**Kick-off: four-wheeled security patrol robot**

Our security firm guards industrial parks at night. We want a driverless outdoor robot that patrols the roads and footpaths, watches all round and can stop an intruder with a capture net. We'll put 60 a year into service.

**It carries**
- A zoom camera (88 x 90 x 170 mm) and two net cartridges (76 mm across, 244 long), 2.5 kg in all. They are aimed together, with endless pan at 50 degrees/s or more, and tilt from 15 degrees down to 50 up.
- Four fixed cameras, at least 1.25 m up.

**Driving**
- At most 1.60 m long, 0.95 m wide, 1.65 m high and 165 kg.
- Turns round on a path 1.8 m wide.
- 1.8 m/s on the level. It climbs 15 degrees and holds there.
- 110 mm ground clearance at rest. It takes 30 mm edges.
- Eight hours at a mean 220 W, from 48 V.

**It must fit**
- Our stock wheels: 2.50 x 8 rims with 420 x 110 tyres, four M10 bolts on 100 mm, pilot 50 mm.
- Our docks: 54 V, two contacts 300 mm above the ground, on a tongue that reaches up to 80 mm past the robot's rear edge.

**Surroundings and people**
- Rain, and air up to 40 °C.
- People will lean on it with 150 N, on the top or on any ledge, and will twist the aimed cameras by hand.
- Stop buttons must cut every drive and disarm the nets. A push of 250 N or less on either bumper must stop the wheels.
- Guards must be able to push it away with a flat battery.
- Our workshop changes batteries and drive motors without taking the body off.

**Money and maker**
Parts and labour should stay under €15,000 each. A sheet-metal and machine shop will build it. It has no budget for moulds or press tools, and its press brake folds up to 1 m.

## Design

**What the paths ask of each wheel**

I size the drives at the full 165 kg, or 405 N a wheel. A 15 degree slope needs 165 x 9.81 x sin 15° x 0.21 = 88 N m over all wheels.

The 1.8 m path decides the steering. Steered front wheels at 30 degrees on this 835 mm wheelbase turn about a point 835 / tan 30° = 1.45 m from the centre line, which is too wide. A swivelling tyre would also swing 98 mm further inward and take that width from the hull. So the wheels stay straight and the robot steers by speed difference.

That costs torque. On a track of 690 mm with a friction of 0.7, each sliding tyre must push 0.77 x 0.7 x 405 = 218 N, or 46 N m. The 0.77 is half the wheelbase over the wheel's distance from the robot's middle, 418 / 542. This sets the motor. A 400 W servo gives 1.27 N m, and through a 40:1 planetary reducer at 92% that is 46.7 N m, with 139 at peak. At 550 degrees/s the wheel runs 2.0 m/s. Each motor's spring brake holds 1.3 x 40 = 52 N m.

**Arms that the motors can't jack**

On a rigid chassis, a 30 mm edge under one wheel unloads another, and a skid-steered robot needs all four. Each wheel therefore sits on a 160 mm swing arm, with 36 mm of bump and 17 of droop. The coil-over stands 95 mm from the pivot. Its 34 N/mm spring gives 34 x (95/160)² = 12 N/mm at the wheel.

Bolting the reducer to the arm would be simplest, but 46.7 N m on 160 mm is 292 N, which would sink one axle by 24 mm and lift the other to the end of its 17 mm droop. Instead the reducer hangs on the axle. A 150 mm lever and a 160 mm link form a parallelogram with the arm and lead the torque into the frame, at 46.7 / 0.15 = 310 N, or 930 at peak. The axle runs in two 6204 bearings in its own housing, so the reducer carries no wheel load.

**A low head and a high ring of cameras**

Everything could sit on one mast, but the aimed head weighs about 12 kg. Raising it 0.6 m would lift the robot's centre of gravity by 44 mm. The head stays on the roof, with its tilt axis at 775 mm, and a 50 x 3 mm aluminium tube carries the four fixed cameras at 1,394 mm. The mast then hides part of the zoom camera's view to the rear, which the fixed cameras cover.

A push of 150 N at the mast's top gives 118 N m at its foot, or 24 MPa. A tower of aluminium tube under the roof takes head and mast down to the frame, so the shell doesn't carry them.

**Aiming, and being twisted**

A spur or planetary drive would need a brake to hold the head. A single-start worm with a 3.2 degree lead angle locks itself. Each axis has a stepper of 0.45 N m: 0.45 x 50 / 3 = 7.5 N m. I estimate the head's weight at 5.3 N m on the tilt axis.

A locked worm could break its wheel's teeth when someone wrenches the head, so each bronze wheel sits in a slip clutch. A disc spring presses with 4,500 N: 0.12 x 4,500 x 2 x 15.6 mm = 17 N m.

Endless pan needs a slip ring. It stands in the foot of the hollow pan post. A printed nylon tube turns its rotor by two lugs, so the leads inside carry no torque.

**Steel frame, folded skin, no moulds**

The wheel loads go into a frame of welded S235 hollow section: 40 x 30 mm cross beams and top rails, and 25 mm square members. Tub, shell and fenders are 2 mm 5052 aluminium, laser-cut, folded and welded. A moulded shell would be smoother, but €60,000 of moulds would add €1,000 to each of the first 60 robots. Folding asks for flat facets and straight bends, the longest about 600 mm, or 860 in the wider bumpers. A metal skin screens radio, so the 4G and Wi-Fi antennas sit behind polycarbonate panes.

Large weldments never match exactly. There is 1.5 mm a side between frame, tub and shell, filled by shims at the screws. Bearing seats are turned or milled. Hub caps, cartridge cups and the slip ring's tube are printed in nylon.

**Touch, stop and push**

The front bumper, its hoops and the lamp guard are one steel weldment that slides 8 mm. The hoops lead the fixed nose by 36 mm, and the bumper's face leads it by 13, so the sliding part is touched first. Two narrow tongues press a bought safety edge: 2 x 35 N plus friction is about 80 N on the face. The rear edge is touched directly.

Each stop button opens two chains. Between them these cut all six drives, disarm the cartridges and close the brakes. A 36 Wh standby battery lifts the four 7 W brakes for over an hour while a button is held, so a dead robot can be pushed.

**Power and leads**

A 48 V, 50 Ah lithium iron phosphate pack gives 2,400 / 220 = 10.9 hours. I allow 37.5 kg for it, so two people change it. Drivers, computer and converters share one aluminium box. A filter fan moves 35 m³/h through it, which carries off 80 W with a rise of 7 K. Head leads pass through the slip ring and the hollow trunnions, and the mast's run inside its tube. Motor leads leave in free loops, because the motors move with the arms.

**Building it and getting back in**

The frame comes first, then dampers and arms, then the tub from below. Reducers and motors come up through two belly hatches. Battery, electrical box, tower and mast follow, and the shell is lowered over the mast. Fenders, front bumper, head and camera housing come last.

Left and right motors stand 32 mm apart, enough to draw a 30 mm shaft out of its reducer and lower the motor through the hatch with wheel and arm left on. The battery slides out to the right, behind a screwed skirt and a hatch.

**Check against the brief**

- **Size:** met. 1,435 x 858 x 1,466 mm over hoops, skirt screws and antenna. The sliding rear bumper may add 28 mm to the length.
- **Mass:** to be weighed. My tally of the assemblies comes to about 155 kg, with 37.5 for the battery. Wider bumpers and scanners must share the 10 kg that remain.
- **Turning:** to be tested. The swept circle is 1.60 m, or about 1.73 with the wider bumpers, which leaves a skidding robot 35 mm a side. Paving with more grip than 0.7 draws on peak torque.
- **Speed and slope:** met. 2.0 m/s, though at 3,670 rpm against 3,000 rated; 187 N m against 88 to climb, and 208 to hold.
- **Clearance:** not shown. The sum leaves only about 1 mm at the rubber splash shields beside the wheels. Shields of 210 mm would hang to 105. The tub's axle slots are 130 x 120 mm, just large enough to let the 116 mm axle housings in while the arms are held up at ride height, and shields of 192 mm cover them through the arms' whole travel. That gives 210 - 96 = 114 mm, less about 3 as the loaded tyres flatten. Those 3 mm are a guess, to be measured at full load; beyond 4, shields, slots and housings must shrink. The hull has 124 mm under its hatch screws, and 88 with the springs fully in.
- **30 mm edges:** 36 mm of travel. To be tested at speed.
- **Running time:** met, 10.9 hours at 220 W with a new pack, and eight until it has aged to 1,760 / 2,400 = 73% of its capacity. A 40 Ah pack would fall short below 92%.
- **Aiming:** met. Endless pan at 60 degrees/s, tilt from -15 to +50.
- **Fixed cameras:** met, 1,394 mm.
- **Wheels and dock:** met. The contacts lie 52 mm inside the rear edge, and the sliding rear bumper may make that 80 at most.
- **Rain and 40 °C:** to be tested. The cabin's fan slots have only foam filters behind them and need rain hoods. How warm the hull gets in air of 40 °C has to be worked out.
- **Leaning and twisting:** met by calculation for the mast (24 MPa, against about 105 for welded 6061). Not shown for the visor: about 60 MPa is too near the 65 of weld-softened 5052 for an estimate, so it needs a deeper rib. The clutches slip at 17 N m, which puts 17 / 0.025 = 680 N on the worm wheels' teeth; whether they bear it is still to be calculated. Leaning on the fenders, bonnet and rear deck is to be tested.
- **Stop buttons and pushing:** met by the circuit for the stops and for lifting the brakes. To be tested on each robot. The force that guards need to push it, with four 40:1 reducers turned backwards, isn't known yet and must be calculated.
- **Bumper force:** missed at the rear. It takes about 80 N on the front face and an estimated 135 to 195 N on the hoops. The rear edge opens at 35 N under a 20 mm bar, but a wide obstacle needs more: about 35 x 530 / 20 = 930 N at a wall, which misses the 250 N. The rear bumper must slide onto two tongues like the front one, under a shelf of its own, since the tub has no overhang behind. The shelf, its guides and their strength have to be worked out. To be tested.
- **Service:** met, but the robot must be raised for a motor and has no lifting eyes. A trolley jack lifts it under the middle of each cross beam, and four stands, which I deliver to the workshop, then carry it. Their 8 mm pegs enter 9 mm holes in belly and beams, so that it can't slip off and drop on the mechanic. The 440 mm battery hatch has to be tilted out past tyres 415 mm apart, and two of its screws, half hidden by the treads, need a ball-ended key.
- **Cost:** not costed. Folded sheet, stock drives and printed small parts serve it, and the two scanners work against it. Parts and hours must be priced before release.

Still missed:
- The bumpers are 538 mm wide, so a touch on a fender isn't sensed. Both must reach across tyres and fenders; the swept circle then grows to about 1.73 m. How such wide bumpers slide without jamming when one end is pushed has to be worked out.
- From full speed the brakes need about 0.33 m, far more than the bumper's 8 mm, so the lidar must slow the robot near people. That takes safety-rated scanners ahead and astern, whose price and places are still to be found.
- As the head tilts, the edges of the two cheeks that hold its bearings pass the yoke's shoulders at 116 - 112 = 4 mm and can shear a finger. They need guards, whose shape has to be worked out.
Trade-offs I accept:
- The skirts hang by their top edge, and a hard kick can bend them.
- The head tilts no further than the brief asks. From 20 degrees down to 60 up, it would come within 3 mm of a tall pedestal, 21 of the roof and 11 of a yoke with small chamfers, and could crush a finger. The pedestal is only 40 mm high and the yoke has 40 mm chamfers, so the gaps stay at least 25 mm at the mast, 26 over the yoke, 32 at the pedestal and 34 at the roof.
- All twelve slip-ring ways are used.

The model that follows doesn't have the wider bumpers, the sliding rear bumper, the scanners, the cheeks' guards, the fan slots' hoods or the deeper visor rib yet. All of them must be in it before I release it.

design.py (build123d, millimetres) builds the pieces and their assembly, and ends with product, the parts list, where each made piece names the folder of its shop programs. Its other words: bodies: what moves as one, the first standing still; joins: how the copies of a body hold; joints: a tree, each at 0 in the pose drawn; stops: copies that meet at the end of a range; loops: pins that close a linkage; couples: gears, screws, belts and cables; rolls: how it runs on the floor; springs: their two ends; cables: drawn only; order: each copy with the way it comes from, and how far; show: about six seconds of the product at work; along: threaded on before the wire is fixed; bends: pressed aside as the other moves; yearly: how many are made in a year; spec: the ratings, loads, sizes and flows of such a product; drives: what moves each axis; tools: tool points with their payload. Part 1 of 6:

FILE: design.py
"""Four-wheeled security patrol robot: skid-steered chassis on sprung swing arms, folded aluminium body
worm-driven pan-tilt head and a fixed four-camera mast. The nose points to -x, the left side to -y."""
from functools import cache
from math import acos, atan, ceil, cos, degrees, pi, radians, sin, sqrt, tan

from build123d import *


# Sheet and tube
SHEET = 2
BEND_RADIUS = 2
CORNER_GAP = 0.4
CORNER_RELIEF = 1.5
TUBE, TUBE_WALL, LIGHT_WALL, TUBE_CORNER = 25, 2, 1.5, 3
RAIL_WIDE, RAIL_NARROW = 40, 30
CLEARANCE = {3: 3.4, 4: 4.5, 5: 5.5, 6: 6.6, 8: 9, 10: 11}
CLINCH_HOLE, STANDOFF_HOLE, BOSS_HOLE, RIVET_NUT_HOLE, SETTING_HOLE = 5.4, 4.2, 7.1, 9, 7.5
SLIP, CENTRE_HOLE = 0.03, (3, 2.6)

# Wheels
WHEELBASE, TRACK = 835, 690
TYRE_D, TYRE_WIDTH, TREAD_GROOVES = 420, 110, 28
RIM_D, BEAD_D, RIM_WIDTH, RIM_FLANGE = 230, 202, 64, 6  # 2.50 x 8 rim
WHEEL_OFFSET, SPOKE_FACE, SPOKE_DRAFT, SPOKE_FILLET = 10, 27.5, 6, 4
HUB_CAP_D, HUB_CAP_HEIGHT, HUB_CAP_ROUND, HUB_CAP_WALL = 62, 32, 22, 2.5
WHEEL_BOLT_CIRCLE, WHEEL_PILOT = 100, 50  # 4 x 100 wheel pattern
WHEEL_TURN = {-1: 3, 1: 17}
AXLE_X, AXLE_Z, WHEEL_Y = WHEELBASE / 2, TYRE_D / 2, TRACK / 2
CORNERS = {"front left": (-1, -1), "front right": (-1, 1), "rear left": (1, -1), "rear right": (1, 1)}

# Swing arms and wheel drives
ARM_LENGTH, ARM_Y, ARM_THICK = 160, 230, 10
DROOP, BUMP = 6, 13
PIVOT_X = AXLE_X - ARM_LENGTH
PIVOT_D, BUSH_D, PIVOT_TUBE_D, PIVOT_TUBE_LENGTH, PIVOT_TUBE_Y = 12, 16, 24, 89.4, 151.3
INNER_LUG_Y, INNER_LUG_THICK, OUTER_LUG_Y, OUTER_LUG_THICK = 139, 10, 243, 6
PIVOT_SHOULDER = OUTER_LUG_Y + OUTER_LUG_THICK - INNER_LUG_Y - INNER_LUG_THICK
DAMPER_LEVER, DAMPER_LENGTH, DAMPER_EYE, EYE_HOLE, RIB_THICK = 95, 190, 24, 10.2, 4
DAMPER_X, DAMPER_Y = PIVOT_X + DAMPER_LEVER, ARM_Y - DAMPER_EYE / 2
DAMPER_OUT, DAMPER_IN = (round(DAMPER_LEVER * sin(radians(angle)), 2) for angle in (DROOP, BUMP))
SPRING_D, SPRING_WIRE, SPRING_SEAT, SPRING_FITTED, SPRING_FREE = 42, 6, 58, 102, 115
SERVO_SQUARE, SERVO_PILOT, SERVO_CIRCLE, SERVO_SHAFT = 60, 50, 70, 14  # 60 mm servo flange
REDUCER_D, REDUCER_CIRCLE, REDUCER_PILOT, REDUCER_SHAFT = 80, 70, 60, 20  # output of an 80 mm round planetary reducer
REDUCER_LENGTH, MOTOR_LENGTH, WHEEL_RATIO = 106, 120, 40
# Reducer and motor hang on the axle by their shaft. A lever and a link as long as the arm lead their torque into the frame,
# so that it can't lift or drop the arm.
REDUCER_AT, REDUCER_SHOULDER, REDUCER_SHAFT_END, REDUCER_RECESS, REDUCER_SINK = 2, 4, 40, 3.5, 13.5
LEVER_LENGTH, LEVER_THICK, LEVER_BOSS, LEVER_BORE, LEVER_WINDOW, LINK_LUG_THICK, LINK_HOLE = 150, 10, 85, 38, 66, 6, 8.2
LINK_BOLT, LINK_BALL, LINK_WIDTH, LINK_EYE, LINK_WASHER = 8, 13, 8, 24, (8.4, 16, 1.6)  # rod ends to ISO 12240-4, series E
MOTOR_SOCKETS = (-50, -75, -100)  # power, brake, encoder
HOUSING_Y, HOUSING_D, HOUSING_PILOT, HOUSING_FLANGE, HOUSING_LENGTH = ARM_Y + ARM_THICK, 58, 90, 20, 98
BELL_D, BELL_BORE, BELL_DEPTH = 116, 87, 14
AXLE_SLOT, AXLE_SLOT_RISE, SHIELD_D, SHIELD_THICK = (130, 120), 6, 192, 4
WHEEL_BEARING, WHEEL_BEARING_AT = (20, 47, 14), (48, 73)  # 6204
HUB_AT = WHEEL_BEARING_AT[1] + WHEEL_BEARING[2]
HUB_FACE = WHEEL_Y + WHEEL_OFFSET - HOUSING_Y - HUB_AT
HUB_LENGTH, HUB_FLANGE, WEAR_SLEEVE, SLEEVE_PRESS, WHEEL_WASHER = HUB_FACE + 13, 15, (30, 35, 12), 0.05, (10.5, 20, 2)
AXLE_START, AXLE_SHOULDER, AXLE_END = REDUCER_AT + REDUCER_SHOULDER, HUB_AT + HUB_LENGTH - 5, HUB_AT + HUB_LENGTH + 24
KEY_WIDTH, KEY_LENGTH, KEY_AT, KEY_FLOOR, KEY_TOP = 6, 32, HUB_AT + 18, 6.5, 12.8  # DIN 6885
SERVO_KEY_WIDTH, SERVO_KEY_TOP, REDUCER_KEY_END = 5, 9.3, REDUCER_AT + 36.5

# Tub and bumpers
TUB_X, TUB_Y, BELLY_Z, TUB_TOP = 590, 273.5, 130, 465
FIT_GAP = 1.5  # a side, between the welded frame, tub and shell; shims fill it at the screws
CHIN_X, CHIN_Z, CHIN_TOP = -705, 244, 356
BUMPER_X, BUMPER_Y, BUMPER_HEIGHT = -754, 269, 33
REAR_BUMPER_DEPTH, EDGE_HEIGHT, EDGE_PRELOAD = 50, 18, 1
BUMPER_BOLT_Y, TONGUE_WIDTH, TONGUE_ROOT, TONGUE_REACH, FLANGE_RELIEF = 225, 20, 50, 10, 6
BUMPER_TRAVEL, BUMPER_BUSH, BUMPER_FLOAT, BUMPER_BOLT_X, GUIDE_NUT_HOLE = 8, 12, 0.5, -656, 11
WIDE_WASHER, THRUST_WASHER = (8.4, 24, 2), (12.2, 24, 1.5)
BUMPER_TOP, GUIDE_LENGTH = CHIN_Z - THRUST_WASHER[2] - BUMPER_FLOAT, 2 * THRUST_WASHER[2] + BUMPER_FLOAT + SHEET
POST_X, POST_D, POST_TOP, POST_COUNT, POST_PITCH = -725, 20, 346, 5, 95
ROD_D, HOOP_SLANT, HOOP_ANGLE, HOOP_RADIUS = 8, 25, 55, 16
SPEAKER_Y, SONAR_Y, SOUND_Z = POST_PITCH / 2, 235, 300

# Frame, battery and electrical box
BEAM_X, BEAM_LENGTH = 225, 536
BEAM_TOP = BELLY_Z + SHEET + RAIL_NARROW
RAIL_LENGTH, RAIL_Y, RAIL_Z = 1080, TUB_Y - SHEET - FIT_GAP - RAIL_NARROW / 2, TUB_TOP - RAIL_WIDE / 2
RAIL_UNDER = TUB_TOP - RAIL_WIDE
BAR_LENGTH, BAR_TOP = 2 * RAIL_Y - RAIL_NARROW, RAIL_UNDER + TUBE
BODY_SCREW_X = (-510, -320, 320, 510)
BELLY_SCREW_Y, STRAP_Y, FOOT_SCREW_Y, MOUNT_Y, MOUNT_HEIGHT = 185, 80, 85, 140, 15
JACK_Y = 230  # here the pegs of the workshop's stands enter belly and cross beams
BATTERY, BATTERY_HEIGHT, BATTERY_Z = 380, 140, BEAM_TOP + SHEET
BATTERY_RAIL_Y, BATTERY_STOP, PAD, PAD_SQUEEZED = 165, 34, 6, 4.5
SLIDE_STRIP, SLIDE_STRIP_X, TRAY_WINDOW = (25, BATTERY - 4, 1), 160, (240, 290)
STRAP_HEIGHT = SLIDE_STRIP[2] + BATTERY_HEIGHT + PAD_SQUEEZED
BOX_X, BOX_Y, BOX_Z, BOX_FLANGE = 190, 180, 330, 20
BOX_RIM = BAR_TOP + MOUNT_HEIGHT
GASKET, GASKET_SQUEEZED = 3, 2
ENTRY_Z, ENTRY_PITCH, ENTRY_COUNT, ENTRY_SCREW_Y = 410, 15, 21, 166
LID_SCREW_Y, LID_RIB, UNIT_FOOT = BOX_Y + 11, 20, 3
BOX_FAN_AT, BOX_VENT_Z = (-110, 85), 42
TOWER_Y, TOWER_FOOT, TOWER_PLATE = 50, 12, 10

# Body
BODY_Y, WAIST_Z, ROOF_Z, HEM_Z = TUB_Y + FIT_GAP + SHEET, 475, 660, 430
NOSE_TOP_X, NOSE_LOW_X, NOSE_Z, BONNET_X = -713, -741, 350, -661
BROW_X, BROW_Y, BROW_Z = -324, 60, 586
VISOR_X, VISOR_RISE, VISOR_CORNER = -475, 9, 4
VISOR_RIB, VISOR_RIB_DEPTH, VISOR_RIB_REACH, MICROPHONE_DROP = 4, 20, 135, 8
ROOF_FRONT_X, ROOF_REAR_X, ROOF_Y = -136, 384, 230
CABIN_FRONT_X, CABIN_REAR_X = -160, 445
TAIL_X, TAIL_LOW_X = 612, 596
LAMP_Y, LAMP_RISE, LAMP_WIDTH, LAMP_HEIGHT, LAMP_STUD = 157, 2, 133, 90, 76
GUARD_WIDTH, GUARD_HEIGHT, GUARD_RADIUS, GUARD_BAR_Y, GUARD_RISE, GUARD_GAP = 512, 128, 20, 56, 3, 10
LIDAR_X, LIDAR_TOP, SHELF_THICK = -415, 620, 4
PANE_CORNERS, PANE_THICK, PANE_LAP = [(108, 636), (218, 636), (248, 522), (107, 597)], 2, 8
FAN_Y, FAN_DROP, FAN_SCREWS, STOP_Y, STOP_RISE = 85, 20, 71.5, 175, 45

# Service hatches: deck (dock and rear sensors), belly (one under each pair of motors), right side of the tub (battery) and of the cabin (electrical box)
HATCH_SIZE, TUB_HATCH_SIZE, CABIN_HATCH_SIZE = (130, 420), (440, 196), (480, 140)
HATCH_X, BELLY_HATCH_X, BATTERY_HATCH_Z, CABIN_HATCH_X, CABIN_HATCH_Z = 530, 440, 238, 110, 580
HATCH_LAP, HATCH_PITCH, PIVOT_ACCESS = 20, 120, 22

# Fenders
FENDER_TOP_Y, FENDER_Y, FENDER_TOE_Y, FENDER_TIP_Y = 418, 428, 388, 405
FENDER_Z, STEP_Z, SKIRT_Z = 503, 477, 272
FENDER_FRONT_X, FENDER_TOE_X, FENDER_REAR_X = -657, -697, 522
FRONT_RAMP, REAR_RAMP = (-271, -250), (265, 277)
FENDER_TAIL, FENDER_TIP = (633, 351), (633, 317)
SKIRT_TOP, SKIRT_LOW = (-277, 293), (-153, 172)
SKIRT_RAIL, SKIRT_SCREW_X = (470, 40), (-210, -70, 70, 210)
ARCH_KNEE, ARCH_SHOULDER, ARCH_END_X = (-610, 395), (-527, 460), -480
STROBE_HOLE, GROMMET_HOLE = (-640, 416), 12

# Pan-tilt head
PAN, TILT, TILT_DOWN, TILT_UP = 16, 16, 15, 50
PAN_X, TILT_Z = -35, 775
FOOT_D, FOOT_THICK, FOOT_CIRCLE = 180, 5, 164
NECK_D, NECK_Z, YOKE_Z = 90, 666, 711
YOKE_X, YOKE_Y, YOKE_TOP, YOKE_CHAMFER = 58, 112, 815, 40  # the tilting head stays 25 clear over the yoke and of mast and pedestal, but its cheeks pass the yoke's sides at 4
HEAD_FRONT, HEAD_BACK, HEAD_Y = -164, 66, 227
HEAD_LOW, HEAD_SIDE_LOW, HEAD_SIDE_TOP, HEAD_TOP, HEAD_FLAT_Y = -40, 2, 138, 163, 183
CROWN_FOOT_Y, CROWN_Y, CROWN_Z = 85, 78, 183
NOTCH_Y, NOTCH_Z = 131, 70
CARTRIDGE_Y, CARTRIDGE_Z, CARTRIDGE_D, HEAD_PROUD = 167, 113, 76, 16
CAMERA_WIDTH, CAMERA_HEIGHT, CAMERA_CORNER, CAMERA_PAD = 88, 90, 18, 6
CAMERA_Z = NOTCH_Z + SHEET + CAMERA_PAD + CAMERA_HEIGHT / 2
HEAD_MIDDLE, COVER_GAP, COVER_SCREW_PITCH = (HEAD_FRONT + HEAD_BACK) / 2, 0.8, 102
COVER_SCREW_X = [HEAD_MIDDLE + k * COVER_SCREW_PITCH for k in (-1, 0, 1)]
SILL_SCREW_Z, TAB_SCREW_Z, TAB_SCREW_Y, FLANGE_SCREW_Y, CROWN_SCREW_Y = 13, 120, 167, 104, 47
CHEEK_THICK, BACK_THICK = 15, 3

# Inside the head
LAND, BACK_LAND, CROWN_FLANGE_Y, SILL_TOP, SILL_Y, SILL_STUD = 22, 14, 113, 22, 165, (85.5, 172)
CARTRIDGE_TAIL, CARTRIDGE_FLAT, CUP_D, CUP_DEPTH = 44, 19, 64, 20
YOKE_BASE, YOKE_END, YOKE_DRAIN_Y = 8, 12, 92
DECK_Z = YOKE_Z + YOKE_BASE
YOKE_SCREW_X, YOKE_DOWEL_X, YOKE_COVER_SCREW_Z = 36, 18, (730, 762)
PAN_BEARING, PAN_BEARING_Z = (35, 55, 10), (675, DECK_Z - 10)  # 6907
TILT_BEARING, WORM_BEARING = (20, 37, 9), (10, 22, 6)  # 6904 and 6900
TILT_SEAL, SHIM = (25, 32, 4), 0.5  # shims to DIN 988
# A screw in the left cheek runs in a groove of the yoke and stops the head just beyond each end of its range.
TILT_STOP_RADIUS, TILT_STOP_D, TILT_GROOVE, TILT_GROOVE_DEPTH, TILT_GROOVE_ARC = 28, 8, 10, 5, TILT_DOWN + TILT_UP - 4
NECK_SPIGOT, NECK_CIRCLE, POST_CIRCLE, POST_FLANGE, SLIP_RING_CIRCLE = 64, 78, 56, 8, 34.9
SPINDLE_D, SPINDLE_BORE, SPINDLE_FLAT, SPINDLE_THREAD = 20, 12, 9, 11  # M20 x 1 for GUK self-locking nuts
MODULE, WHEEL_TEETH, WORM_PITCH_D, PRESSURE_ANGLE, BACKLASH, HOB_OVERSIZE = 1, 50, 18, 20, 0.06, 6
LEAD_ANGLE = degrees(atan(MODULE / WORM_PITCH_D))
# Each worm wheel sits in a slip clutch, and both run in synthetic worm-gear grease. The disc spring, set 0.45 shorter than free (0.45 of a turn
# of its nut from finger tight), presses with 4500 N: at a friction of 0.12 the clutch holds 17 N m, three times the head's weight.
CLUTCH_D, CLUTCH_PLATE, CLUTCH_LINING = 40, 5, 1
CLUTCH_FLATS, CLUTCH_BROACH = (8.5, 9), 12  # from the axis; unequal, so that the home notch goes on one way only
DISC_BORE, DISC_THICK, DISC_FITTED = 20.4, 2.25, 2.7  # DIN 2093 A 40, 3.15 high when free
GEAR_AT, GEAR_FACE = 18, 10
CLUTCH_AT = GEAR_AT - CLUTCH_LINING - CLUTCH_PLATE
DISC_AT = GEAR_AT + GEAR_FACE + CLUTCH_LINING + CLUTCH_PLATE
CLUTCH_NUT = DISC_AT + DISC_FITTED
SPINDLE_END = CLUTCH_NUT + SPINDLE_THREAD
WORM_OFFSET, WORM_HEIGHT = (MODULE * WHEEL_TEETH + WORM_PITCH_D) / 2, GEAR_AT + GEAR_FACE / 2
WORM_THREAD, WORM_ROOT_WIDTH, WORM_FAR, WORM_NEAR, WORM_SET_SCREW = 24, 0.7, -21, 27.5, 21
STEPPER_SQUARE, STEPPER_HOLES, STEPPER_PILOT, STEPPER_LENGTH = 42, 31, 2, 60  # NEMA 17
STEPPER_FACE = WORM_NEAR + WORM_BEARING[2] + SHIM + STEPPER_PILOT  # a shim under the stepper's pilot takes up the worm's end float
BRACKET_FAR, BRACKET_POST, BRACKET_SOLE, FAR_POST, RELIEF_RADIUS = -31, 28, 4.5, 13.5, 7.5
BRACKET_SCREWS, BRACKET_DOWELS = ([(49.5, y) for y in pair] for pair in ((-8, 12), (-17, 21)))
BRACKET_TOP = WORM_HEIGHT + STEPPER_SQUARE / 2
# The torque tube hangs from the pan's worm bracket down the post, and turns the slip ring's rotor by its two lugs. The leads lie slack inside it.
RING_CASE, ROTOR_END, ROTOR_HUB, ROTOR_LUG, ROTOR_PLAY, ROTOR_END_PLAY = 32, 37, 10, 3, 0.5, 1
TORQUE_TUBE_D, POST_BORE, TORQUE_ARM_Z, TORQUE_ARM_THICK, TORQUE_ARM_BOSS, TORQUE_FOOT, TORQUE_MOUTH = 12.5, 13.5, 49, 4, 20, 7, 2
TORQUE_PEG_D, TORQUE_PEG_LENGTH, TORQUE_PEG_HOLE, TORQUE_SCREW_DEPTH = 3.6, 3, (3.8, 4), 8
TORQUE_SCREWS, TORQUE_PEGS = ([Pos(x, y / 2, BRACKET_TOP) for y in (BRACKET_FAR + WORM_FAR, BRACKET_POST + STEPPER_FACE)] for x in (26, WORM_OFFSET))
SENSOR_RADIUS, SENSOR_HEIGHT, SENSOR_BOSS, TILT_HOME = 40, 17, 18, 15  # the tilt sensor sees the notch from 6 degrees down to the lower stop
CHEEK_SCREWS = [(x, side * y) for x, y in ((-19, 19), (61, 41)) for side in (-1, 1)]

# Mast
MAST_X, MAST_D, MAST_WALL = 314, 50, 3
PEDESTAL_FOOT, PEDESTAL_TOP, PEDESTAL_Z = (66, 70), (61.5, 64), 700
PEDESTAL_HOLE = 56  # a grommet closes it round the mast
SLEEVE_D, SLEEVE_Z, LANTERN_Z = 114.3, 1169, 1340  # 4 inch pipe
LANTERN, LANTERN_CHAMFER, LANTERN_FLOOR, LANTERN_HEIGHT = 80, 11, 4, 105
MAST_CAMERA_FACE, MAST_CAMERA_LENGTH, MAST_CAMERA_SCREW = 113, 66, (88, 12)
CAP_REACH, CAP_FLAT, CAP_THICK = 142, 55, 3
MAST_FLANGE, MAST_CIRCLE, PLUG_CIRCLE, PLUG_HEAD, COLLAR_RECESS, PILLAR_AT = 10, 84, 33, 8, 8, 62
MAST_CAMERA_PAD, LANTERN_DRAIN_CIRCLE, AERIAL_LEAD = (15, 40, 5), 132, (40, -22)
MAST_CAMERA_Z = MAST_CAMERA_PAD[2] + CAMERA_HEIGHT / 2
ANTENNA_D, ANTENNA_HEIGHT, ANTENNA_STUD = 54, 14, 12

# Closed-cell foam seals, bonded inside the wall round each camera and cartridge, which squeezes them
SEAL_THICK, SEAL_WIDTH, SEAL_SQUEEZE = 6, 7, 2

# Boards and the middles of their sockets
BOARD_THICK, BOARD_CORNER = 1.6, 2
SAFETY_BOARD, SAFETY_BOARD_AT, SAFETY_STANDOFF = (100, 170), (-110, 80), 10
SAFETY_SOCKETS = {
    "lamp left": (-42, 50), "lamp right": (-42, 38), "strobe left": (-42, 26), "strobe right": (-42, 14),
    "sonar front left": (-42, -3), "sonar front right": (-42, -21), "head": (-42, -54),
    "fan left": (42, 64), "fan right": (42, 54), "fan box": (32, 64), "stop left": (42, 39), "stop right": (42, 22), "rear edge": (42, 6), "front edge": (32, 6),
    **{f"brake {corner}": (10 * k - 22, 62) for k, corner in enumerate(CORNERS)},
    "release": (18, 62), "standby": (6, 44), "front limits": (-12, 36), "rear limits": (-12, 22),
    "sonar rear left": (42, -12), "sonar rear right": (42, -30), "contactor": (42, -48), "precharge": (42, -63),
    "supply": (22, -77), "link": (-20, -77)}
HEAD_BOARD, HEAD_BOARD_Y, HEAD_STANDOFF = (104, 60), -62, 12
HEAD_SOCKETS = {
    "tilt motor": (30, 24), "tilt sensor": (10, 24), "left pod": (-8, 24), "pan sensor": (-28, 24),
    "pan motor": (30, -24), "supply": (4, -24), "right pod": (-15, -24), "camera": (-31, -24)}

# Bought units in the electrical box: length, width, height and middles
UNITS = {
    "Servo driver": ((90, 150, 38), [(-135, -90), (75, -90)]),
    "Computer": ((110, 150, 50), [(-30, -90)]),
    "Router": ((70, 96, 30), [(-10, 122)]),
    "Converter 24 V": ((74, 74, 34), [(-10, 30)]),
    "Converter 12 V": ((74, 74, 34), [(70, 95)]),
    "Converter 5 V": ((46, 32, 22), [(70, 155)]),
    "Charge diode": ((50, 44, 26), [(140, 145)]),
    "Contactor": ((60, 46, 50), [(66, 22)]),
    "Precharge relay": ((46, 44, 26), [(152, -38)]),
    "Standby battery": ((58, 100, 60), [(154, -120)]),
    "Fuse block": ((44, 100, 36), [(136, 50)])}

UP = (Align.CENTER, Align.CENTER, Align.MIN)
DOWN = (Align.CENTER, Align.CENTER, Align.MAX)
SIDES = (-1, 1)


# ---------------------------------------------------------------- features

def facing(point, way, across=None):
    """A place at point whose z axis looks along way."""
    return Location(Plane(point, x_dir=across, z_dir=way))


def ring_of(circle, count, z=0, start=0):
    """Places on a bolt circle."""
    return [Rot(0, 0, start + k * 360 / count) * Pos(circle / 2, 0, z) for k in range(count)]


def four(x, y, z=0):
    """Places at the corners of a rectangle."""
    return [Pos(i * x, j * y, z) for i in SIDES for j in SIDES]


FLIP = Rot(180, 0, 0)


def holes(spots, d, depth, countersink=0):
    """Holes down the z axis of each place. With a countersink they take an ISO 10642 head."""
    with Locations(*spots):
        Cylinder(d / 2, depth, align=DOWN, mode=Mode.SUBTRACT)
        if countersink:
            Cone(d / 2, countersink / 2, (countersink - d) / 2, align=DOWN, mode=Mode.SUBTRACT)


PITCH = {3: 0.5, 4: 0.7, 5: 0.8, 6: 1, 8: 1.25, 10: 1.5}


def blind_threads(spots, d, depth):
    """Tapped blind holes, drilled two pitches deeper than the thread."""
    holes(spots, d, depth)
    holes(spots, d - PITCH[d], depth + 2 * PITCH[d])


def outline(corners, radius=0, plane=Plane.XY):
    """A sketch of straight edges, with its corners rounded."""
    with BuildSketch(plane, mode=Mode.PRIVATE) as sketch:
        Polygon(*corners, align=None)
        if radius:
            fillet(sketch.vertices(), radius)
    return sketch.sketch


def half_section(*corners):
    """The sketch of a round piece, from (diameter, z) corners."""
    return outline([(d / 2, z) for d, z in corners], plane=Plane.XZ)


def both_ways(half):
    """The corners of an outline that is symmetric about its second axis."""
    return half + [(-u, v) for u, v in reversed(half)]


def between(a, b, level):
    """Where the line from a to b, each (u, z), passes the height level."""
    return a[0] + (b[0] - a[0]) * (level - a[1]) / (b[1] - a[1])


def edges_of(corners):
    return list(zip(corners, corners[1:] + corners[:1]))


def normal_of(corners):
    return sum((Vector(a).cross(Vector(b)) for a, b in edges_of(corners)), Vector()).normalized()


def skin_of(facets, outward):
    """Flat facets that share edges, all turned to run anticlockwise seen from outside. The first looks outward."""
    first, *rest = facets
    skin = {first: facets[first][::1 if normal_of(facets[first]).dot(Vector(outward)) > 0 else -1]}
    while rest:
        laid = {edge for corners in skin.values() for edge in edges_of(corners)}
        name, way = next((n, way) for n in rest for way in (1, -1) if any((b, a) in laid for a, b in edges_of(facets[n][::way])))
        skin[name] = facets[name][::way]
        rest.remove(name)
    return skin


def strip(names, line):
    """Facets across the robot, between the points of line and their mirror images in y."""
    return {name: [a, b, (b[0], -b[1], b[2]), (a[0], -a[1], a[2])] for name, a, b in zip(names, line, line[1:])}


def with_images(facets):
    """Facets of the left side and their mirror images on the right."""
    return {**facets, **{f"right {name}": [(x, -y, z) for x, y, z in corners] for name, corners in facets.items()}}


def fold(skin, names=None):
    """Sheet metal feature: the named facets of a skin as one piece, each bent from the first earlier one that it meets.
    Edges that meet any other facet are set back for an outside corner weld."""
    names = list(names or skin)
    normals = {name: normal_of(corners) for name, corners in skin.items()}
    meets = lambda a, b: [other for other in skin if (b, a) in edges_of(skin[other])]
    parent = {name: next(n for n in names if any(n in meets(*e) for e in edges_of(skin[name]))) for name in names[1:]}
    lines = {}
    for name in names:
        rims = []
        for a, b in edges_of(skin[name]):
            along = (Vector(b) - Vector(a)).normalized()
            bent = [n for n in meets(a, b) if parent.get(n) == name or parent.get(name) == n]
            other, angle, back = next(iter(bent + meets(a, b)), None), 0, 0
            if other:
                angle = normals[name].get_angle(normals[other]) * (1 if normals[name].cross(normals[other]).dot(along) > 0 else -1)
                back = (SHEET * (angle > 0) + BEND_RADIUS * bool(bent)) * tan(radians(abs(angle)) / 2)
                back += CORNER_GAP / 2 * (other in names and not bent)
            inward = normals[name].cross(along)
            rims.append(dict(corner=Vector(a), along=along, inward=inward, back=back, bent=bent, angle=angle))
        for p, q in edges_of(rims) + edges_of(rims[::-1]):
            if p["bent"] and p["along"].dot(q["along"]) > 0.999:
                q["back"] = max(p["back"], q["back"])
        corners = []
        for p, q in edges_of(rims):
            p["end"], q["start"] = q["corner"] + p["inward"] * p["back"], q["corner"] + q["inward"] * q["back"]
            if abs(lean := p["along"].dot(q["inward"])) > 1e-6:
                p["end"] = q["start"] = p["end"] + p["along"] * ((q["start"] - p["end"]).dot(q["inward"]) / lean)
            corners += [p["end"], q["start"]][:1 + ((p["end"] - q["start"]).length > 1e-6)]
        extrude(Face(Wire.make_polygon(corners)), SHEET, dir=-normals[name])
        lines.update({(name, rim["bent"][0]): (rim, rims[k - 1], rims[(k + 1) % len(rims)]) for k, rim in enumerate(rims) if rim["bent"]})
    for name, base in parent.items():
        (rim, before, after), (mate, _, _), normal = lines[base, name], lines[name, base], normals[base]
        reach = lambda point: (point - rim["start"]).dot(rim["along"])
        first = max(CORNER_RELIEF * bool(before["bent"]), reach(mate["end"]))
        last = min(reach(rim["end"]) - CORNER_RELIEF * bool(after["bent"]), reach(mate["start"]))
        a, b = (rim["start"] + rim["along"] * s for s in (first, last))
        centre = a - normal * (SHEET + BEND_RADIUS) if rim["angle"] > 0 else a + normal * BEND_RADIUS
        edge = Face(Wire.make_polygon([a, b, b - normal * SHEET, a - normal * SHEET]))
        add(Solid.revolve(edge, abs(rim["angle"]), Axis(centre, rim["along"] * rim["angle"])))


# ---------------------------------------------------------------- body shell, drawn from the vehicle's datum

ROOF_TIP, ROOF_FRONT, ROOF_REAR = (BROW_X, -BROW_Y, ROOF_Z), (ROOF_FRONT_X, -ROOF_Y, ROOF_Z), (ROOF_REAR_X, -ROOF_Y, ROOF_Z)
NOSE_TOP, BONNET_FOOT, CABIN_FRONT, CABIN_REAR, TAIL_TOP = ((x, -BODY_Y, WAIST_Z) for x in (NOSE_TOP_X, BONNET_X, CABIN_FRONT_X, CABIN_REAR_X, TAIL_X))
NOSE_LOW, NOSE_RETURN, TAIL_LOW = (NOSE_LOW_X, -BODY_Y, NOSE_Z), (CHIN_X - 2, -BODY_Y, NOSE_Z), (TAIL_LOW_X, -BODY_Y, HEM_Z)
SCREEN = Plane(ROOF_TIP, x_dir=Vector(ROOF_FRONT) - Vector(ROOF_TIP), z_dir=normal_of([ROOF_TIP, CABIN_FRONT, ROOF_FRONT]))


def on_screen(y, z):
    """The point of the left windscreen facet at a half-width and a height."""
    n = SCREEN.z_dir
    return (BROW_X - (n.Y * (BROW_Y - y) + n.Z * (z - ROOF_Z)) / n.X, -y, z)


def middle_of(low, high, way):
    """The middle of a facet that runs across the robot: z looks outward, y up the slope."""
    rise = Vector(high[0] - low[0], 0, high[2] - low[2])
    return facing(((low[0] + high[0]) / 2, 0, (low[2] + high[2]) / 2), Vector(0, way, 0).cross(rise), (0, way, 0))


BROW_FOOT = on_screen(BROW_Y, BROW_Z)
NOSE, CABIN_BACK, BROW = middle_of(NOSE_LOW, NOSE_TOP, -1), middle_of(CABIN_REAR, ROOF_REAR, 1), middle_of(BROW_FOOT, ROOF_TIP, -1)
SHELL = skin_of({
    "roof": [(x, y, ROOF_Z) for y, x in both_ways([(p[1], p[0]) for p in (ROOF_TIP, ROOF_FRONT, ROOF_REAR)])],
    **strip(["visor"], [(VISOR_X, -BROW_Y, ROOF_Z + VISOR_RISE), ROOF_TIP]),
    **strip(["back", "deck", "tail"], [ROOF_REAR, CABIN_REAR, TAIL_TOP, TAIL_LOW]),
    **with_images({
        "cabin side": [ROOF_FRONT, ROOF_REAR, CABIN_REAR, CABIN_FRONT],
        "flank": [NOSE_RETURN, NOSE_LOW, NOSE_TOP, BONNET_FOOT, CABIN_FRONT, CABIN_REAR, TAIL_TOP, TAIL_LOW,
                  (-TUB_X, -BODY_Y, HEM_Z), (FENDER_TOE_X + 10, -BODY_Y, NOSE_Z)],
        "screen": [ROOF_TIP, ROOF_FRONT, CABIN_FRONT, BROW_FOOT],
        "wing": [BROW_FOOT, CABIN_FRONT, BONNET_FOOT]}),
    **strip(["return", "nose", "ledge", "bonnet", "brow"], [NOSE_RETURN, NOSE_LOW, NOSE_TOP, BONNET_FOOT, BROW_FOOT, ROOF_TIP]),
}, (0, 0, 1))
MICROPHONE, MICROPHONE_SCREWS = BROW * Pos(0, -MICROPHONE_DROP), [Pos(side * 41, 33) for side in SIDES]
PANE_OUTLINE = [tuple(SCREEN.to_local_coords(Vector(on_screen(y, z))))[:2] for y, z in PANE_CORNERS]
LAMPS = [NOSE * Pos(-side * LAMP_Y, LAMP_RISE) for side in SIDES]
LAMP_STUDS = [lamp * Pos(side * LAMP_STUD, 0) for lamp in LAMPS for side in SIDES]
GUARD = NOSE * Pos(0, GUARD_RISE, GUARD_GAP + ROD_D / 2)
FANS = [CABIN_BACK * Pos(side * FAN_Y, -FAN_DROP) for side in SIDES]
FAN_HOLES = [Pos(side * FAN_SCREWS / 2, side * FAN_SCREWS / 2) for side in SIDES]
STOPS = [CABIN_BACK * Pos(side * STOP_Y, STOP_RISE) for side in SIDES]
RELEASE, MAIN_SWITCH = (CABIN_BACK * Pos(side * STOP_Y, -FAN_DROP) for side in SIDES)
HATCH = Pos(HATCH_X, 0, WAIST_Z)
CABIN_HATCH = facing((CABIN_HATCH_X, between((ROOF_Y, ROOF_Z), (BODY_Y, WAIST_Z), CABIN_HATCH_Z), CABIN_HATCH_Z), normal_of(SHELL["right cabin side"]), (1, 0, 0))


def hatch_screws(size):
    """Places round the rim of a hatch, close enough to keep its gasket squeezed between them."""
    (length, nx), (width, ny) = ((side - HATCH_LAP, ceil((side - HATCH_LAP) / HATCH_PITCH)) for side in size)
    return [Pos(length * (i / nx - 0.5), width * (j / ny - 0.5)) for i in range(nx + 1) for j in range(ny + 1) if i in (0, nx) or j in (0, ny)]


def hatch_opening(place, size):
    with BuildSketch(Plane(place), mode=Mode.PRIVATE) as opening:
        RectangleRounded(size[0] - 2 * HATCH_LAP, size[1] - 2 * HATCH_LAP, 8)
    extrude(opening.sketch, -SHEET, mode=Mode.SUBTRACT)
    holes([place * spot for spot in hatch_screws(size)], BOSS_HOLE, SHEET)


def grilles(places):
    """The slots before an 80 mm fan."""
    with BuildSketch(*map(Plane, places), mode=Mode.PRIVATE) as slots:
        with GridLocations(0, 10, 1, 6):
            SlotOverall(62, 6)
    extrude(slots.sketch, -SHEET, mode=Mode.SUBTRACT)


def make_bonnet():
    with BuildPart() as bonnet:
        fold(SHELL, ["bonnet", "ledge", "nose", "return", "brow"])
        with BuildSketch(*map(Plane, LAMPS)):
            RectangleRounded(LAMP_WIDTH, LAMP_HEIGHT, 6)
        extrude(amount=-SHEET, mode=Mode.SUBTRACT)
        lidar_z = between(BONNET_FOOT[::-2], BROW_FOOT[::-2], LIDAR_X)
        with BuildSketch(Plane((LIDAR_X, 0, lidar_z), x_dir=(0, 1, 0), z_dir=normal_of(SHELL["bonnet"]))):
            SlotOverall(116, 108, rotation=90)
        extrude(amount=-SHEET, mode=Mode.SUBTRACT)
        with Locations(facing((BROW_X, 0, ROOF_Z), Plane(BROW).z_dir, (0, 1, 0))):  # the brow butts under the visor and round its rib
            Box(VISOR_RIB + 0.3, 2.45 * VISOR_RIB_DEPTH, SHEET, align=DOWN, mode=Mode.SUBTRACT)
            Box(2 * BROW_Y, 2.15 * SHEET, SHEET, align=DOWN, mode=Mode.SUBTRACT)
        holes(LAMP_STUDS, 4, SHEET)
        holes([MICROPHONE * spot for spot in ring_of(12, 3, start=90)], 4, SHEET)  # microphone port
        holes([MICROPHONE * spot for spot in MICROPHONE_SCREWS], CLEARANCE[4], SHEET)
    return bonnet.part


def make_roof():
    with BuildPart() as roof:
        fold(SHELL, ["roof", "visor", "back", "deck", "tail"])
        fillet(roof.edges().filter_by(lambda edge: edge.center().X < VISOR_X + 1 and edge.length < 2 * SHEET), VISOR_CORNER)
        holes([Pos(PAN_X, 0, ROOF_Z)], 80, SHEET)
        holes([Pos(PAN_X, 0, ROOF_Z) * spot for spot in ring_of(FOOT_CIRCLE, 8)], CLEARANCE[6], SHEET)
        holes([Pos(MAST_X, 0, ROOF_Z)], 110, SHEET)
        # 22.3 mm holes to IEC 60947-5-1, fan grilles and the service opening
        holes([*STOPS, MAIN_SWITCH, RELEASE], 22.3, SHEET)
        holes([fan * spot for fan in FANS for spot in FAN_HOLES], CLEARANCE[4], SHEET)
        grilles(FANS)
        hatch_opening(HATCH, HATCH_SIZE)
    return roof.part


def make_visor_rib():
    """Runs under the middle of visor and roof, so that a hand can lean on the visor"""
    top, reach = ROOF_Z - SHEET, VISOR_RIB_REACH
    rise = VISOR_RISE * reach / (BROW_X - VISOR_X)
    corners = [(-reach, rise), (0, 0), (reach, 0), (reach, -4), (20, -VISOR_RIB_DEPTH), (-20, -VISOR_RIB_DEPTH), (-reach, rise - 4)]
    with BuildPart() as rib:
        extrude(outline([(BROW_X + x, top + z) for x, z in corners], plane=Plane.XZ), VISOR_RIB / 2, both=True)
    return rib.part


@cache
def make_body_side_left():
    with BuildPart() as side:
        fold(SHELL, ["flank", "cabin side"])
        holes([facing((x, -BODY_Y, RAIL_Z), (0, -1, 0)) for x in BODY_SCREW_X], SETTING_HOLE, SHEET)
        holes([facing((STROBE_HOLE[0], -BODY_Y, STROBE_HOLE[1]), (0, -1, 0))], GROMMET_HOLE, SHEET)
    return side.part


def other_hand(piece):
    with BuildPart() as mirrored:
        add(piece.mirror(Plane.XZ))
    return mirrored.part


def make_body_side_right():
    left = make_body_side_left()
    with BuildPart() as side:
        add(left.mirror(Plane.XZ))
        hatch_opening(CABIN_HATCH, CABIN_HATCH_SIZE)
    return side.part


@cache
def make_screen_panel_left():
    with BuildPart() as panel:
        fold(SHELL, ["screen", "wing"])
        extrude(outline(PANE_OUTLINE, 2, SCREEN), -SHEET, mode=Mode.SUBTRACT)
    return panel.part


def make_screen_panel_right():
    return other_hand(make_screen_panel_left())


def pane(corners, radius):
    with BuildPart() as glazing:
        with BuildSketch():
            add(outline(corners, radius))
            offset(amount=PANE_LAP)
        extrude(amount=PANE_THICK)
    return glazing.part


def make_cabin_pane():
    return pane(PANE_OUTLINE, 2)


PEDESTAL_LOW, PEDESTAL_HIGH = ([(i * x, j * y, z) for i, j in ((-1, 1), (-1, -1), (1, -1), (1, 1))]
                               for (x, y), z in ((PEDESTAL_FOOT, 0.3), (PEDESTAL_TOP, PEDESTAL_Z - ROOF_Z - SHEET)))
PEDESTAL = skin_of({name: [*low, *high[::-1]] for name, low, high in
                    zip(("front", "left", "rear", "right"), edges_of(PEDESTAL_LOW), edges_of(PEDESTAL_HIGH))}, (-1, 0, 0))


def make_pedestal_half():
    with BuildPart() as half:
        fold(PEDESTAL, ["front", "left"])
    return half.part


def make_pedestal_top():
    with BuildPart() as top:
        with BuildSketch():
            RectangleRounded(2 * PEDESTAL_TOP[0], 2 * PEDESTAL_TOP[1], 3)
            Circle(PEDESTAL_HOLE / 2, mode=Mode.SUBTRACT)
        extrude(amount=SHEET)
    return top.part


def cover_plate(size, screws):
    with BuildPart() as plate:
        with BuildSketch():
            RectangleRounded(*size, 8)
            with Locations(*screws):
                Circle(CLEARANCE[4] / 2, mode=Mode.SUBTRACT)
        extrude(amount=SHEET)
    return plate.part


def make_hatch():
    return cover_plate(HATCH_SIZE, hatch_screws(HATCH_SIZE))


def make_tub_hatch():
    return cover_plate(TUB_HATCH_SIZE, hatch_screws(TUB_HATCH_SIZE))


def make_cabin_hatch():
    return cover_plate(CABIN_HATCH_SIZE, hatch_screws(CABIN_HATCH_SIZE))


def gasket(size, screws):
    """Closed-cell foam. Its cover stops on the threaded bosses and squeezes it by a third"""
    with BuildPart() as foam:
        with BuildSketch():
            RectangleRounded(*size, 8)
            RectangleRounded(size[0] - 2 * HATCH_LAP, size[1] - 2 * HATCH_LAP, 8, mode=Mode.SUBTRACT)
            with Locations(*screws):
                Circle(BOSS_HOLE / 2, mode=Mode.SUBTRACT)
        extrude(amount=GASKET)
    return foam.part


def make_hatch_gasket():
    return gasket(HATCH_SIZE, hatch_screws(HATCH_SIZE))


def make_tub_gasket():
    return gasket(TUB_HATCH_SIZE, hatch_screws(TUB_HATCH_SIZE))


def make_cabin_gasket():
    return gasket(CABIN_HATCH_SIZE, hatch_screws(CABIN_HATCH_SIZE))


def make_guard_ring():
    with BuildPart() as ring:
        with BuildLine() as path:
            x, y = GUARD_WIDTH / 2, GUARD_HEIGHT / 2
            FilletPolyline((CORNER_GAP, -y), (x, -y), (x, y), (-x, y), (-x, -y), (-CORNER_GAP, -y), radius=GUARD_RADIUS)
        with BuildSketch(Plane((CORNER_GAP, -y, 0), z_dir=(1, 0, 0))):
            Circle(ROD_D / 2)
        sweep(path=path.wire())
    return ring.part


def make_guard_bar():
    with BuildPart() as bar:
        Cylinder(ROD_D / 2, GUARD_HEIGHT - ROD_D)
    return bar.part


POST_Y = [(k - (POST_COUNT - 1) / 2) * POST_PITCH for k in range(POST_COUNT)]
POST_FOOT = BUMPER_TOP - 2 * SHEET
GUARD_RAIL = (GUARD * Pos(0, -GUARD_HEIGHT / 2)).position
HOOP_WAY = Vector(-cos(radians(HOOP_ANGLE)), 0, -sin(radians(HOOP_ANGLE)))
HOOP_LEG = POST_X - POST_D / 2 - GUARD_RAIL.X - (ROD_D / 2 + HOOP_SLANT) * HOOP_WAY.X + HOOP_RADIUS * HOOP_WAY.Z


def make_guard_post():
    """Its top lies under the nose, and its foot drains into the bumper."""
    return round_tube(POST_D, LIGHT_WALL, POST_TOP - POST_FOOT)


def make_hoop():
    """From the guard ring's lower rail down, forward and back to its post."""
    with BuildPart() as hoop:
        with BuildLine() as path:
            slant = Line((0, 0), (HOOP_SLANT, 0))
            toe = JernArc(slant @ 1, slant % 1, HOOP_RADIUS, 180 - HOOP_ANGLE)
            PolarLine(toe @ 1, HOOP_LEG, 180 - HOOP_ANGLE)
        with BuildSketch(Plane.YZ):
            Circle(ROD_D / 2)
        sweep(path=path.wire())
    return hoop.part


# ---------------------------------------------------------------- fenders

def on_valance(x, z):
    return (x, -between((FENDER_Y, STEP_Z), (FENDER_TOE_Y, NOSE_Z), z), z)


def on_tail(x, z):
    return (x, -between((FENDER_Y, STEP_Z), (FENDER_TIP_Y, FENDER_TIP[1]), z), z)


FENDER_LINE = [(FENDER_TOE_X, NOSE_Z), (FENDER_FRONT_X, FENDER_Z), (FRONT_RAMP[0], FENDER_Z), (FRONT_RAMP[1], STEP_Z),
               (REAR_RAMP[0], STEP_Z), (REAR_RAMP[1], FENDER_Z), (FENDER_REAR_X, FENDER_Z), FENDER_TAIL, FENDER_TIP]
FENDER_IN = [(x, -BODY_Y, z) for x, z in FENDER_LINE]
FENDER_OUT = [on_valance(*FENDER_LINE[0]), *((x, -FENDER_TOP_Y if z == FENDER_Z else -FENDER_Y, z) for x, z in FENDER_LINE[1:-2]),
              on_tail(*FENDER_TAIL), on_tail(*FENDER_TIP)]
FRONT_KNUCKLE = (between(*FENDER_LINE[:2], STEP_Z), -FENDER_Y, STEP_Z)
REAR_KNUCKLE = (between(*FENDER_LINE[6:8], STEP_Z), -FENDER_Y, STEP_Z)
ARCH_END, SKIRT_FRONT, SKIRT_REAR, TAIL_ROOT = ((x, -FENDER_Y, STEP_Z) for x in (ARCH_END_X, *SKIRT_TOP, FENDER_REAR_X - 14))
FENDER_FACETS = ["face", "front top", "front ramp", "step", "rear ramp", "rear top", "tail", "tip"]
FENDER = skin_of({
    **{name: [FENDER_IN[k + 1], FENDER_IN[k], FENDER_OUT[k], *{"face": [FRONT_KNUCKLE], "tail": [REAR_KNUCKLE]}.get(name, []), FENDER_OUT[k + 1]]
       for k, name in enumerate(FENDER_FACETS)},
    "front lip": [FRONT_KNUCKLE, *FENDER_OUT[1:4], SKIRT_FRONT, ARCH_END],
    "front cheek": [FENDER_OUT[0], FRONT_KNUCKLE, ARCH_END, on_valance(ARCH_END_X, STEP_Z - 5), on_valance(*ARCH_SHOULDER), on_valance(*ARCH_KNEE)],
    "rear lip": [*FENDER_OUT[4:7], REAR_KNUCKLE, TAIL_ROOT, SKIRT_REAR],
    "tail lip": [REAR_KNUCKLE, *FENDER_OUT[7:], TAIL_ROOT],
    "skirt": [SKIRT_FRONT, *FENDER_OUT[3:5], SKIRT_REAR, *((x, -FENDER_Y, SKIRT_Z) for x in SKIRT_LOW[::-1])],
    "wall": [*FENDER_IN, (FENDER_REAR_X, -BODY_Y, HEM_Z), (-TUB_X + 20, -BODY_Y, HEM_Z), (FENDER_TOE_X + 20, -BODY_Y, NOSE_Z)],
}, (-1, 0, 0))
FENDER_FACE = middle_of(*FENDER_IN[:2], -1)
LENS_OUTLINE, STROBE_Y = [(300, -60), (370, -60), (390, 50), (300, 50)], 338


@cache
def make_fender_top_left():
    with BuildPart() as top:
        fold(FENDER, ["step", "front ramp", "front top", "face", "rear ramp", "rear top", "tail", "tip"])
        extrude(outline(LENS_OUTLINE, 12, Plane(FENDER_FACE)), -SHEET, mode=Mode.SUBTRACT)
    return top.part


@cache
def make_front_valance_left():
    with BuildPart() as valance:
        fold(FENDER, ["front lip", "front cheek"])
    return valance.part


@cache
def make_rear_valance_left():
    with BuildPart() as valance:
        fold(FENDER, ["rear lip", "tail lip"])
    return valance.part


def make_fender_top_right():
    return other_hand(make_fender_top_left())


def make_front_valance_right():
    return other_hand(make_front_valance_left())


def make_rear_valance_right():
    return other_hand(make_rear_valance_left())


def make_skirt():
    with BuildPart() as skirt:
        fold(FENDER, ["skirt"])
    return skirt.part


SKIRT_RAIL_AT = facing((0, FENDER_Y - SHEET, STEP_Z - SHEET - SKIRT_RAIL[1] / 2), (0, 1, 0), (1, 0, 0))
SKIRT_SCREWS = [Pos(x, 0) for x in SKIRT_SCREW_X]


def make_battery_skirt():
    """The right skirt hangs before the battery's hatch, so it is screwed on"""
    left = make_skirt()
    with BuildPart() as skirt:
        add(left.mirror(Plane.XZ))
        holes([SKIRT_RAIL_AT * spot * FLIP for spot in SKIRT_SCREWS], CLEARANCE[5], SHEET)
    return skirt.part

def make_skirt_rail():
    """Welded under the right step, it carries the nuts of the skirt"""
    with BuildPart() as rail:
        Box(*SKIRT_RAIL, SHEET, align=DOWN)
        holes(SKIRT_SCREWS, CLINCH_HOLE, SHEET)
    return rail.part


def make_fender_wall():
    with BuildPart() as wall:
        fold(FENDER, ["wall"])
        holes([facing((x, -BODY_Y, RAIL_Z), (0, 1, 0)) for x in BODY_SCREW_X], CLEARANCE[6], SHEET)
        holes([facing((STROBE_HOLE[0], -BODY_Y, STROBE_HOLE[1]), (0, 1, 0))], GROMMET_HOLE, SHEET)
    return wall.part


def make_fender_lens():
    return pane([(u - STROBE_Y, v) for u, v in LENS_OUTLINE], 12)


# ---------------------------------------------------------------- tub and bumpers

TUB_LINE = [(x, -TUB_Y, z) for x, z in ((TUB_X, TUB_TOP), (TUB_X, BELLY_Z), (-TUB_X, BELLY_Z), (-TUB_X, CHIN_Z), (CHIN_X, CHIN_Z), (CHIN_X, CHIN_TOP))]
TUB = skin_of({**strip(["rear", "belly", "front", "chin floor", "chin"], TUB_LINE),
               **with_images({"side": [*TUB_LINE, (CHIN_X + 25, -TUB_Y, TUB_TOP)]})}, (1, 0, 0))
SPEAKERS = [facing((CHIN_X, side * SPEAKER_Y, SOUND_Z), (-1, 0, 0), (0, 1, 0)) for side in SIDES]
SPEAKER_SCREWS = [Pos(side * 28, side * 28) for side in SIDES]
SONARS = [facing((x, side * SONAR_Y, SOUND_Z), (way, 0, 0)) for x, way in ((CHIN_X, -1), (TUB_X, 1)) for side in SIDES]
# The dock's sprung tongue reaches 80 mm over the rear bumper to these contacts
DOCK = facing((TUB_X, 0, SOUND_Z), (1, 0, 0), (0, 1, 0))
DOCK_SCREWS = [Pos(side * 60, 0) for side in SIDES]
BUMPER_BOLTS = [Pos(BUMPER_BOLT_X, 0) * spot for spot in four(32, BUMPER_BOLT_Y)]
EDGE_Z = CHIN_Z - BUMPER_HEIGHT / 2 - 2
REAR_BUMPER_BOLTS = [facing((TUB_X - SHEET, y, EDGE_Z), (-1, 0, 0)) for y in (-235, -80, 80, 235)]
TUB_HATCHES = [*(facing((way * BELLY_HATCH_X, 0, BELLY_Z), (0, 0, -1), (0, 1, 0)) for way in SIDES), facing((0, TUB_Y, BATTERY_HATCH_Z), (0, 1, 0), (1, 0, 0))]
EDGE_LEAD = facing((TUB_X - SHEET, 0, EDGE_Z), (-1, 0, 0))
FRONT_EDGE = facing((-TUB_X, 0, EDGE_Z), (-1, 0, 0), (0, 0, 1))


def make_tub_pan():
    with BuildPart() as pan:
        fold(TUB, ["belly", "rear", "front", "chin floor", "chin"])
        # fixings, drains, speaker grilles and sensor ports
        holes(four(BEAM_X, BELLY_SCREW_Y, BELLY_Z + SHEET), CLEARANCE[6], SHEET)
        holes(four(BEAM_X, JACK_Y, BELLY_Z + SHEET), RIVET_NUT_HOLE, SHEET)
        holes(four(TUB_X - 30, TUB_Y - 30, BELLY_Z + SHEET), 8, SHEET)
        holes([Pos(0, 0, CHIN_Z + SHEET) * spot for spot in BUMPER_BOLTS], GUIDE_NUT_HOLE, SHEET)
        holes(REAR_BUMPER_BOLTS, CLEARANCE[8], SHEET)
        holes([EDGE_LEAD, FRONT_EDGE], GROMMET_HOLE, SHEET)
        holes([*SONARS, DOCK], 22, SHEET)
        holes([DOCK * spot for spot in DOCK_SCREWS] + [at * spot for at in SPEAKERS for spot in SPEAKER_SCREWS], CLEARANCE[4], SHEET)
        with BuildSketch(*map(Plane, SPEAKERS)):
            with GridLocations(0, 8, 1, 5):
                SlotOverall(44, 3)
        extrude(amount=-SHEET, mode=Mode.SUBTRACT)
        for place in TUB_HATCHES[:2]:
            hatch_opening(place, TUB_HATCH_SIZE)
    return pan.part


@cache
def make_tub_side_left():
    with BuildPart() as side:
        fold(TUB, ["side"])
        holes([facing((x, -TUB_Y, RAIL_Z), (0, -1, 0)) for x in BODY_SCREW_X], SETTING_HOLE, SHEET)
        holes([facing((STROBE_HOLE[0], -TUB_Y, STROBE_HOLE[1]), (0, -1, 0))], GROMMET_HOLE, SHEET)
        # ways for the pivot screws and the sprung axle housings
        holes([facing((way * PIVOT_X, -TUB_Y, AXLE_Z), (0, -1, 0)) for way in SIDES], PIVOT_ACCESS, SHEET)
        with BuildSketch(Plane.XZ.offset(TUB_Y)):
            with Locations(*[(way * AXLE_X, AXLE_Z + AXLE_SLOT_RISE) for way in SIDES]):
                SlotOverall(*AXLE_SLOT, rotation=90)
        extrude(amount=-SHEET, mode=Mode.SUBTRACT)
    return side.part


def make_tub_side_right():
    left = make_tub_side_left()
    with BuildPart() as side:
        add(left.mirror(Plane.XZ))
        hatch_opening(TUB_HATCHES[2], TUB_HATCH_SIZE)
    return side.part


def make_body_shim():
    """Pushed into the gap at a body screw; one of 1 or 2 mm is taken where the weldments ask for it"""
    with BuildPart() as shim:
        with BuildSketch():
            with Locations((4, 0)):
                RectangleRounded(32, 24, 5)
            Circle(SETTING_HOLE / 2, mode=Mode.SUBTRACT)
        extrude(amount=FIT_GAP)
    return shim.part


def make_front_bumper():
    """Bumper, posts, hoops and lamp guard are one weldment, which leads every fixed piece by more than its stroke. It slides back on four bushes
    between thrust washers. Two narrow tongues press the safety edge on the tub, which also returns it; the rear flange between them stays clear of the edge.
    The slots are wide enough for a push at one corner, and dirt falls through the windows under the chin"""
    back, low = -TUB_X - EDGE_HEIGHT + EDGE_PRELOAD, CHIN_Z - BUMPER_HEIGHT
    end = [(BUMPER_Y, BUMPER_X), (BUMPER_Y, back - TONGUE_REACH)]
    tongue = [(BUMPER_BOLT_Y - side * TONGUE_WIDTH / 2, back) for side in SIDES]
    inner, outer = (BUMPER_BOLT_Y + side * TONGUE_ROOT / 2 for side in SIDES)
    plan = [*end, (outer, back), *tongue, (inner, back), (inner, back - TONGUE_REACH)]
    rims = {"face": both_ways(plan[:1]), "back": both_ways(plan[-1:])}
    for side in SIDES:
        rims[f"end {side}"], rims[f"tongue {side}"] = ([(side * y, x) for y, x in rim] for rim in (end, tongue))
    flanges = {name: [(x, y, BUMPER_TOP) for y, x in rim] + [(x, y, low) for y, x in rim[::-1]] for name, rim in rims.items()}
    with BuildPart() as bumper:
        fold(skin_of({"top": [(x, y, BUMPER_TOP) for y, x in both_ways(plan)], **flanges}, (0, 0, 1)))
        with BuildSketch(Plane.XY.offset(BUMPER_TOP)):
            with Locations(*[(back, side * inner) for side in SIDES]):
                SlotCenterToCenter(2 * (TONGUE_REACH + SHEET + BEND_RADIUS), FLANGE_RELIEF)
        extrude(amount=-BUMPER_HEIGHT, mode=Mode.SUBTRACT)
        with BuildSketch(Plane.XY.offset(BUMPER_TOP)):
            with Locations(*[spot * Pos(-BUMPER_TRAVEL / 2, 0) for spot in BUMPER_BOLTS]):
                SlotOverall(BUMPER_BUSH + BUMPER_TRAVEL, BUMPER_BUSH + 1.5)
            with Locations((BUMPER_BOLT_X - 10, 0)), GridLocations(0, POST_PITCH, 1, POST_COUNT - 1):
                RectangleRounded(60, POST_PITCH - 20, 10)
        extrude(amount=-SHEET, mode=Mode.SUBTRACT)
        holes([Pos(POST_X, y, BUMPER_TOP) for y in POST_Y], POST_D + 0.4, SHEET)
    return bumper.part


def make_rear_bumper():
    """A channel that carries the safety edge"""
    far, low = TUB_X + REAR_BUMPER_DEPTH, CHIN_Z - BUMPER_HEIGHT
    line = [(x, -BUMPER_Y, z) for x, z in ((TUB_X, low), (TUB_X, CHIN_Z), (far, CHIN_Z), (far, low))]
    with BuildPart() as bumper:
        fold(skin_of(strip(["foot", "top", "face"], line), (-1, 0, 0)), ["top", "foot", "face"])
        holes(REAR_BUMPER_BOLTS, CLEARANCE[8], 2 * SHEET)
        holes([EDGE_LEAD], GROMMET_HOLE, REAR_BUMPER_DEPTH + SHEET)
    return bumper.part


# ---------------------------------------------------------------- wheels, z outward from the wheel's middle plane

RIM_FACE, RIM_THROAT, RIM_CENTRE, CAP_LIP = RIM_WIDTH / 2 + RIM_FLANGE, 184, 72, (46, 22)
# ETRTO tubeless contour: 5 degree bead seats, each behind a hump, and a well that is deeper than the flanges are high
RIM_WELL, RIM_BORE, RIM_BACK, SEAT_ANGLE, SEAT_WIDTH = 170, 163, 191, 5, 12
BOLT_LAND, BOLT_SEAT, SPOT_FACE = 128, 20, 22
RIM_BOLTS = ring_of(WHEEL_BOLT_CIRCLE, 4, BOLT_SEAT, 45)
VALVE = Rot(0, 0, 90) * facing((RIM_WELL / 2, 0, 0), (1, 0, 0), (0, 0, 1))


def bead_seat(depth):
    """The diameter of a bead seat at a depth from its flange."""
    return BEAD_D - 2 * depth * tan(radians(SEAT_ANGLE))


def make_tyre():
    """Its beads are drawn as moulded; they stretch onto the rim."""
    radius, half, bead, carcass, stretch = TYRE_D / 2, TYRE_WIDTH / 2, RIM_WIDTH / 2, 9, 2.1
    toe = lambda wall, side: (bead_seat(wall) / 2 - stretch, side * (bead - wall))
    with BuildPart() as tyre:
        with BuildSketch(Plane.XZ):
            with BuildLine():
                flanks = []
                for wall in (0, carcass):
                    shoulder = (radius - 30 - wall / 2, half - 6 - wall)
                    ThreePointArc(shoulder, (radius - wall, 0), (shoulder[0], -shoulder[1]))
                    for side in SIDES:
                        heel = (RIM_D / 2 + wall / 2, side * (bead - wall))
                        Line(toe(wall, side), heel)
                        flanks.append(ThreePointArc(heel, (radius - 58, side * (half - wall)), (shoulder[0], side * shoulder[1])))
                for side in SIDES:
                    Line(toe(0, side), toe(carcass, side))
            make_face()
            with Locations(*[flank @ part for flank in flanks[:2] for part in (0.2, 0.8)]):  # ribs round the sidewalls
                Circle(1.2)
            with Locations((radius, 0)):
                Rectangle(8, 5, mode=Mode.SUBTRACT)
        revolve(axis=Axis.Z)
        for first, start in enumerate(([(radius + 2, 9), (radius - 3, 9)], [(radius + 2, 24), (radius - 7, 24)])):  # long and short grooves in turn
            sipes = [Plane(Rot(0, 0, (k + side / 4) * 360 / TREAD_GROOVES) * Rot(side * 65, 0, 0)) for k in range(first, TREAD_GROOVES, 2) for side in SIDES]
            with BuildSketch(*sipes):
                Polygon(*start, (radius - 10, 30), (radius - 25, 48), (radius - 33, 60), (radius + 2, 60), align=None)
            extrude(amount=2, both=True, mode=Mode.SUBTRACT)
    return tyre.part
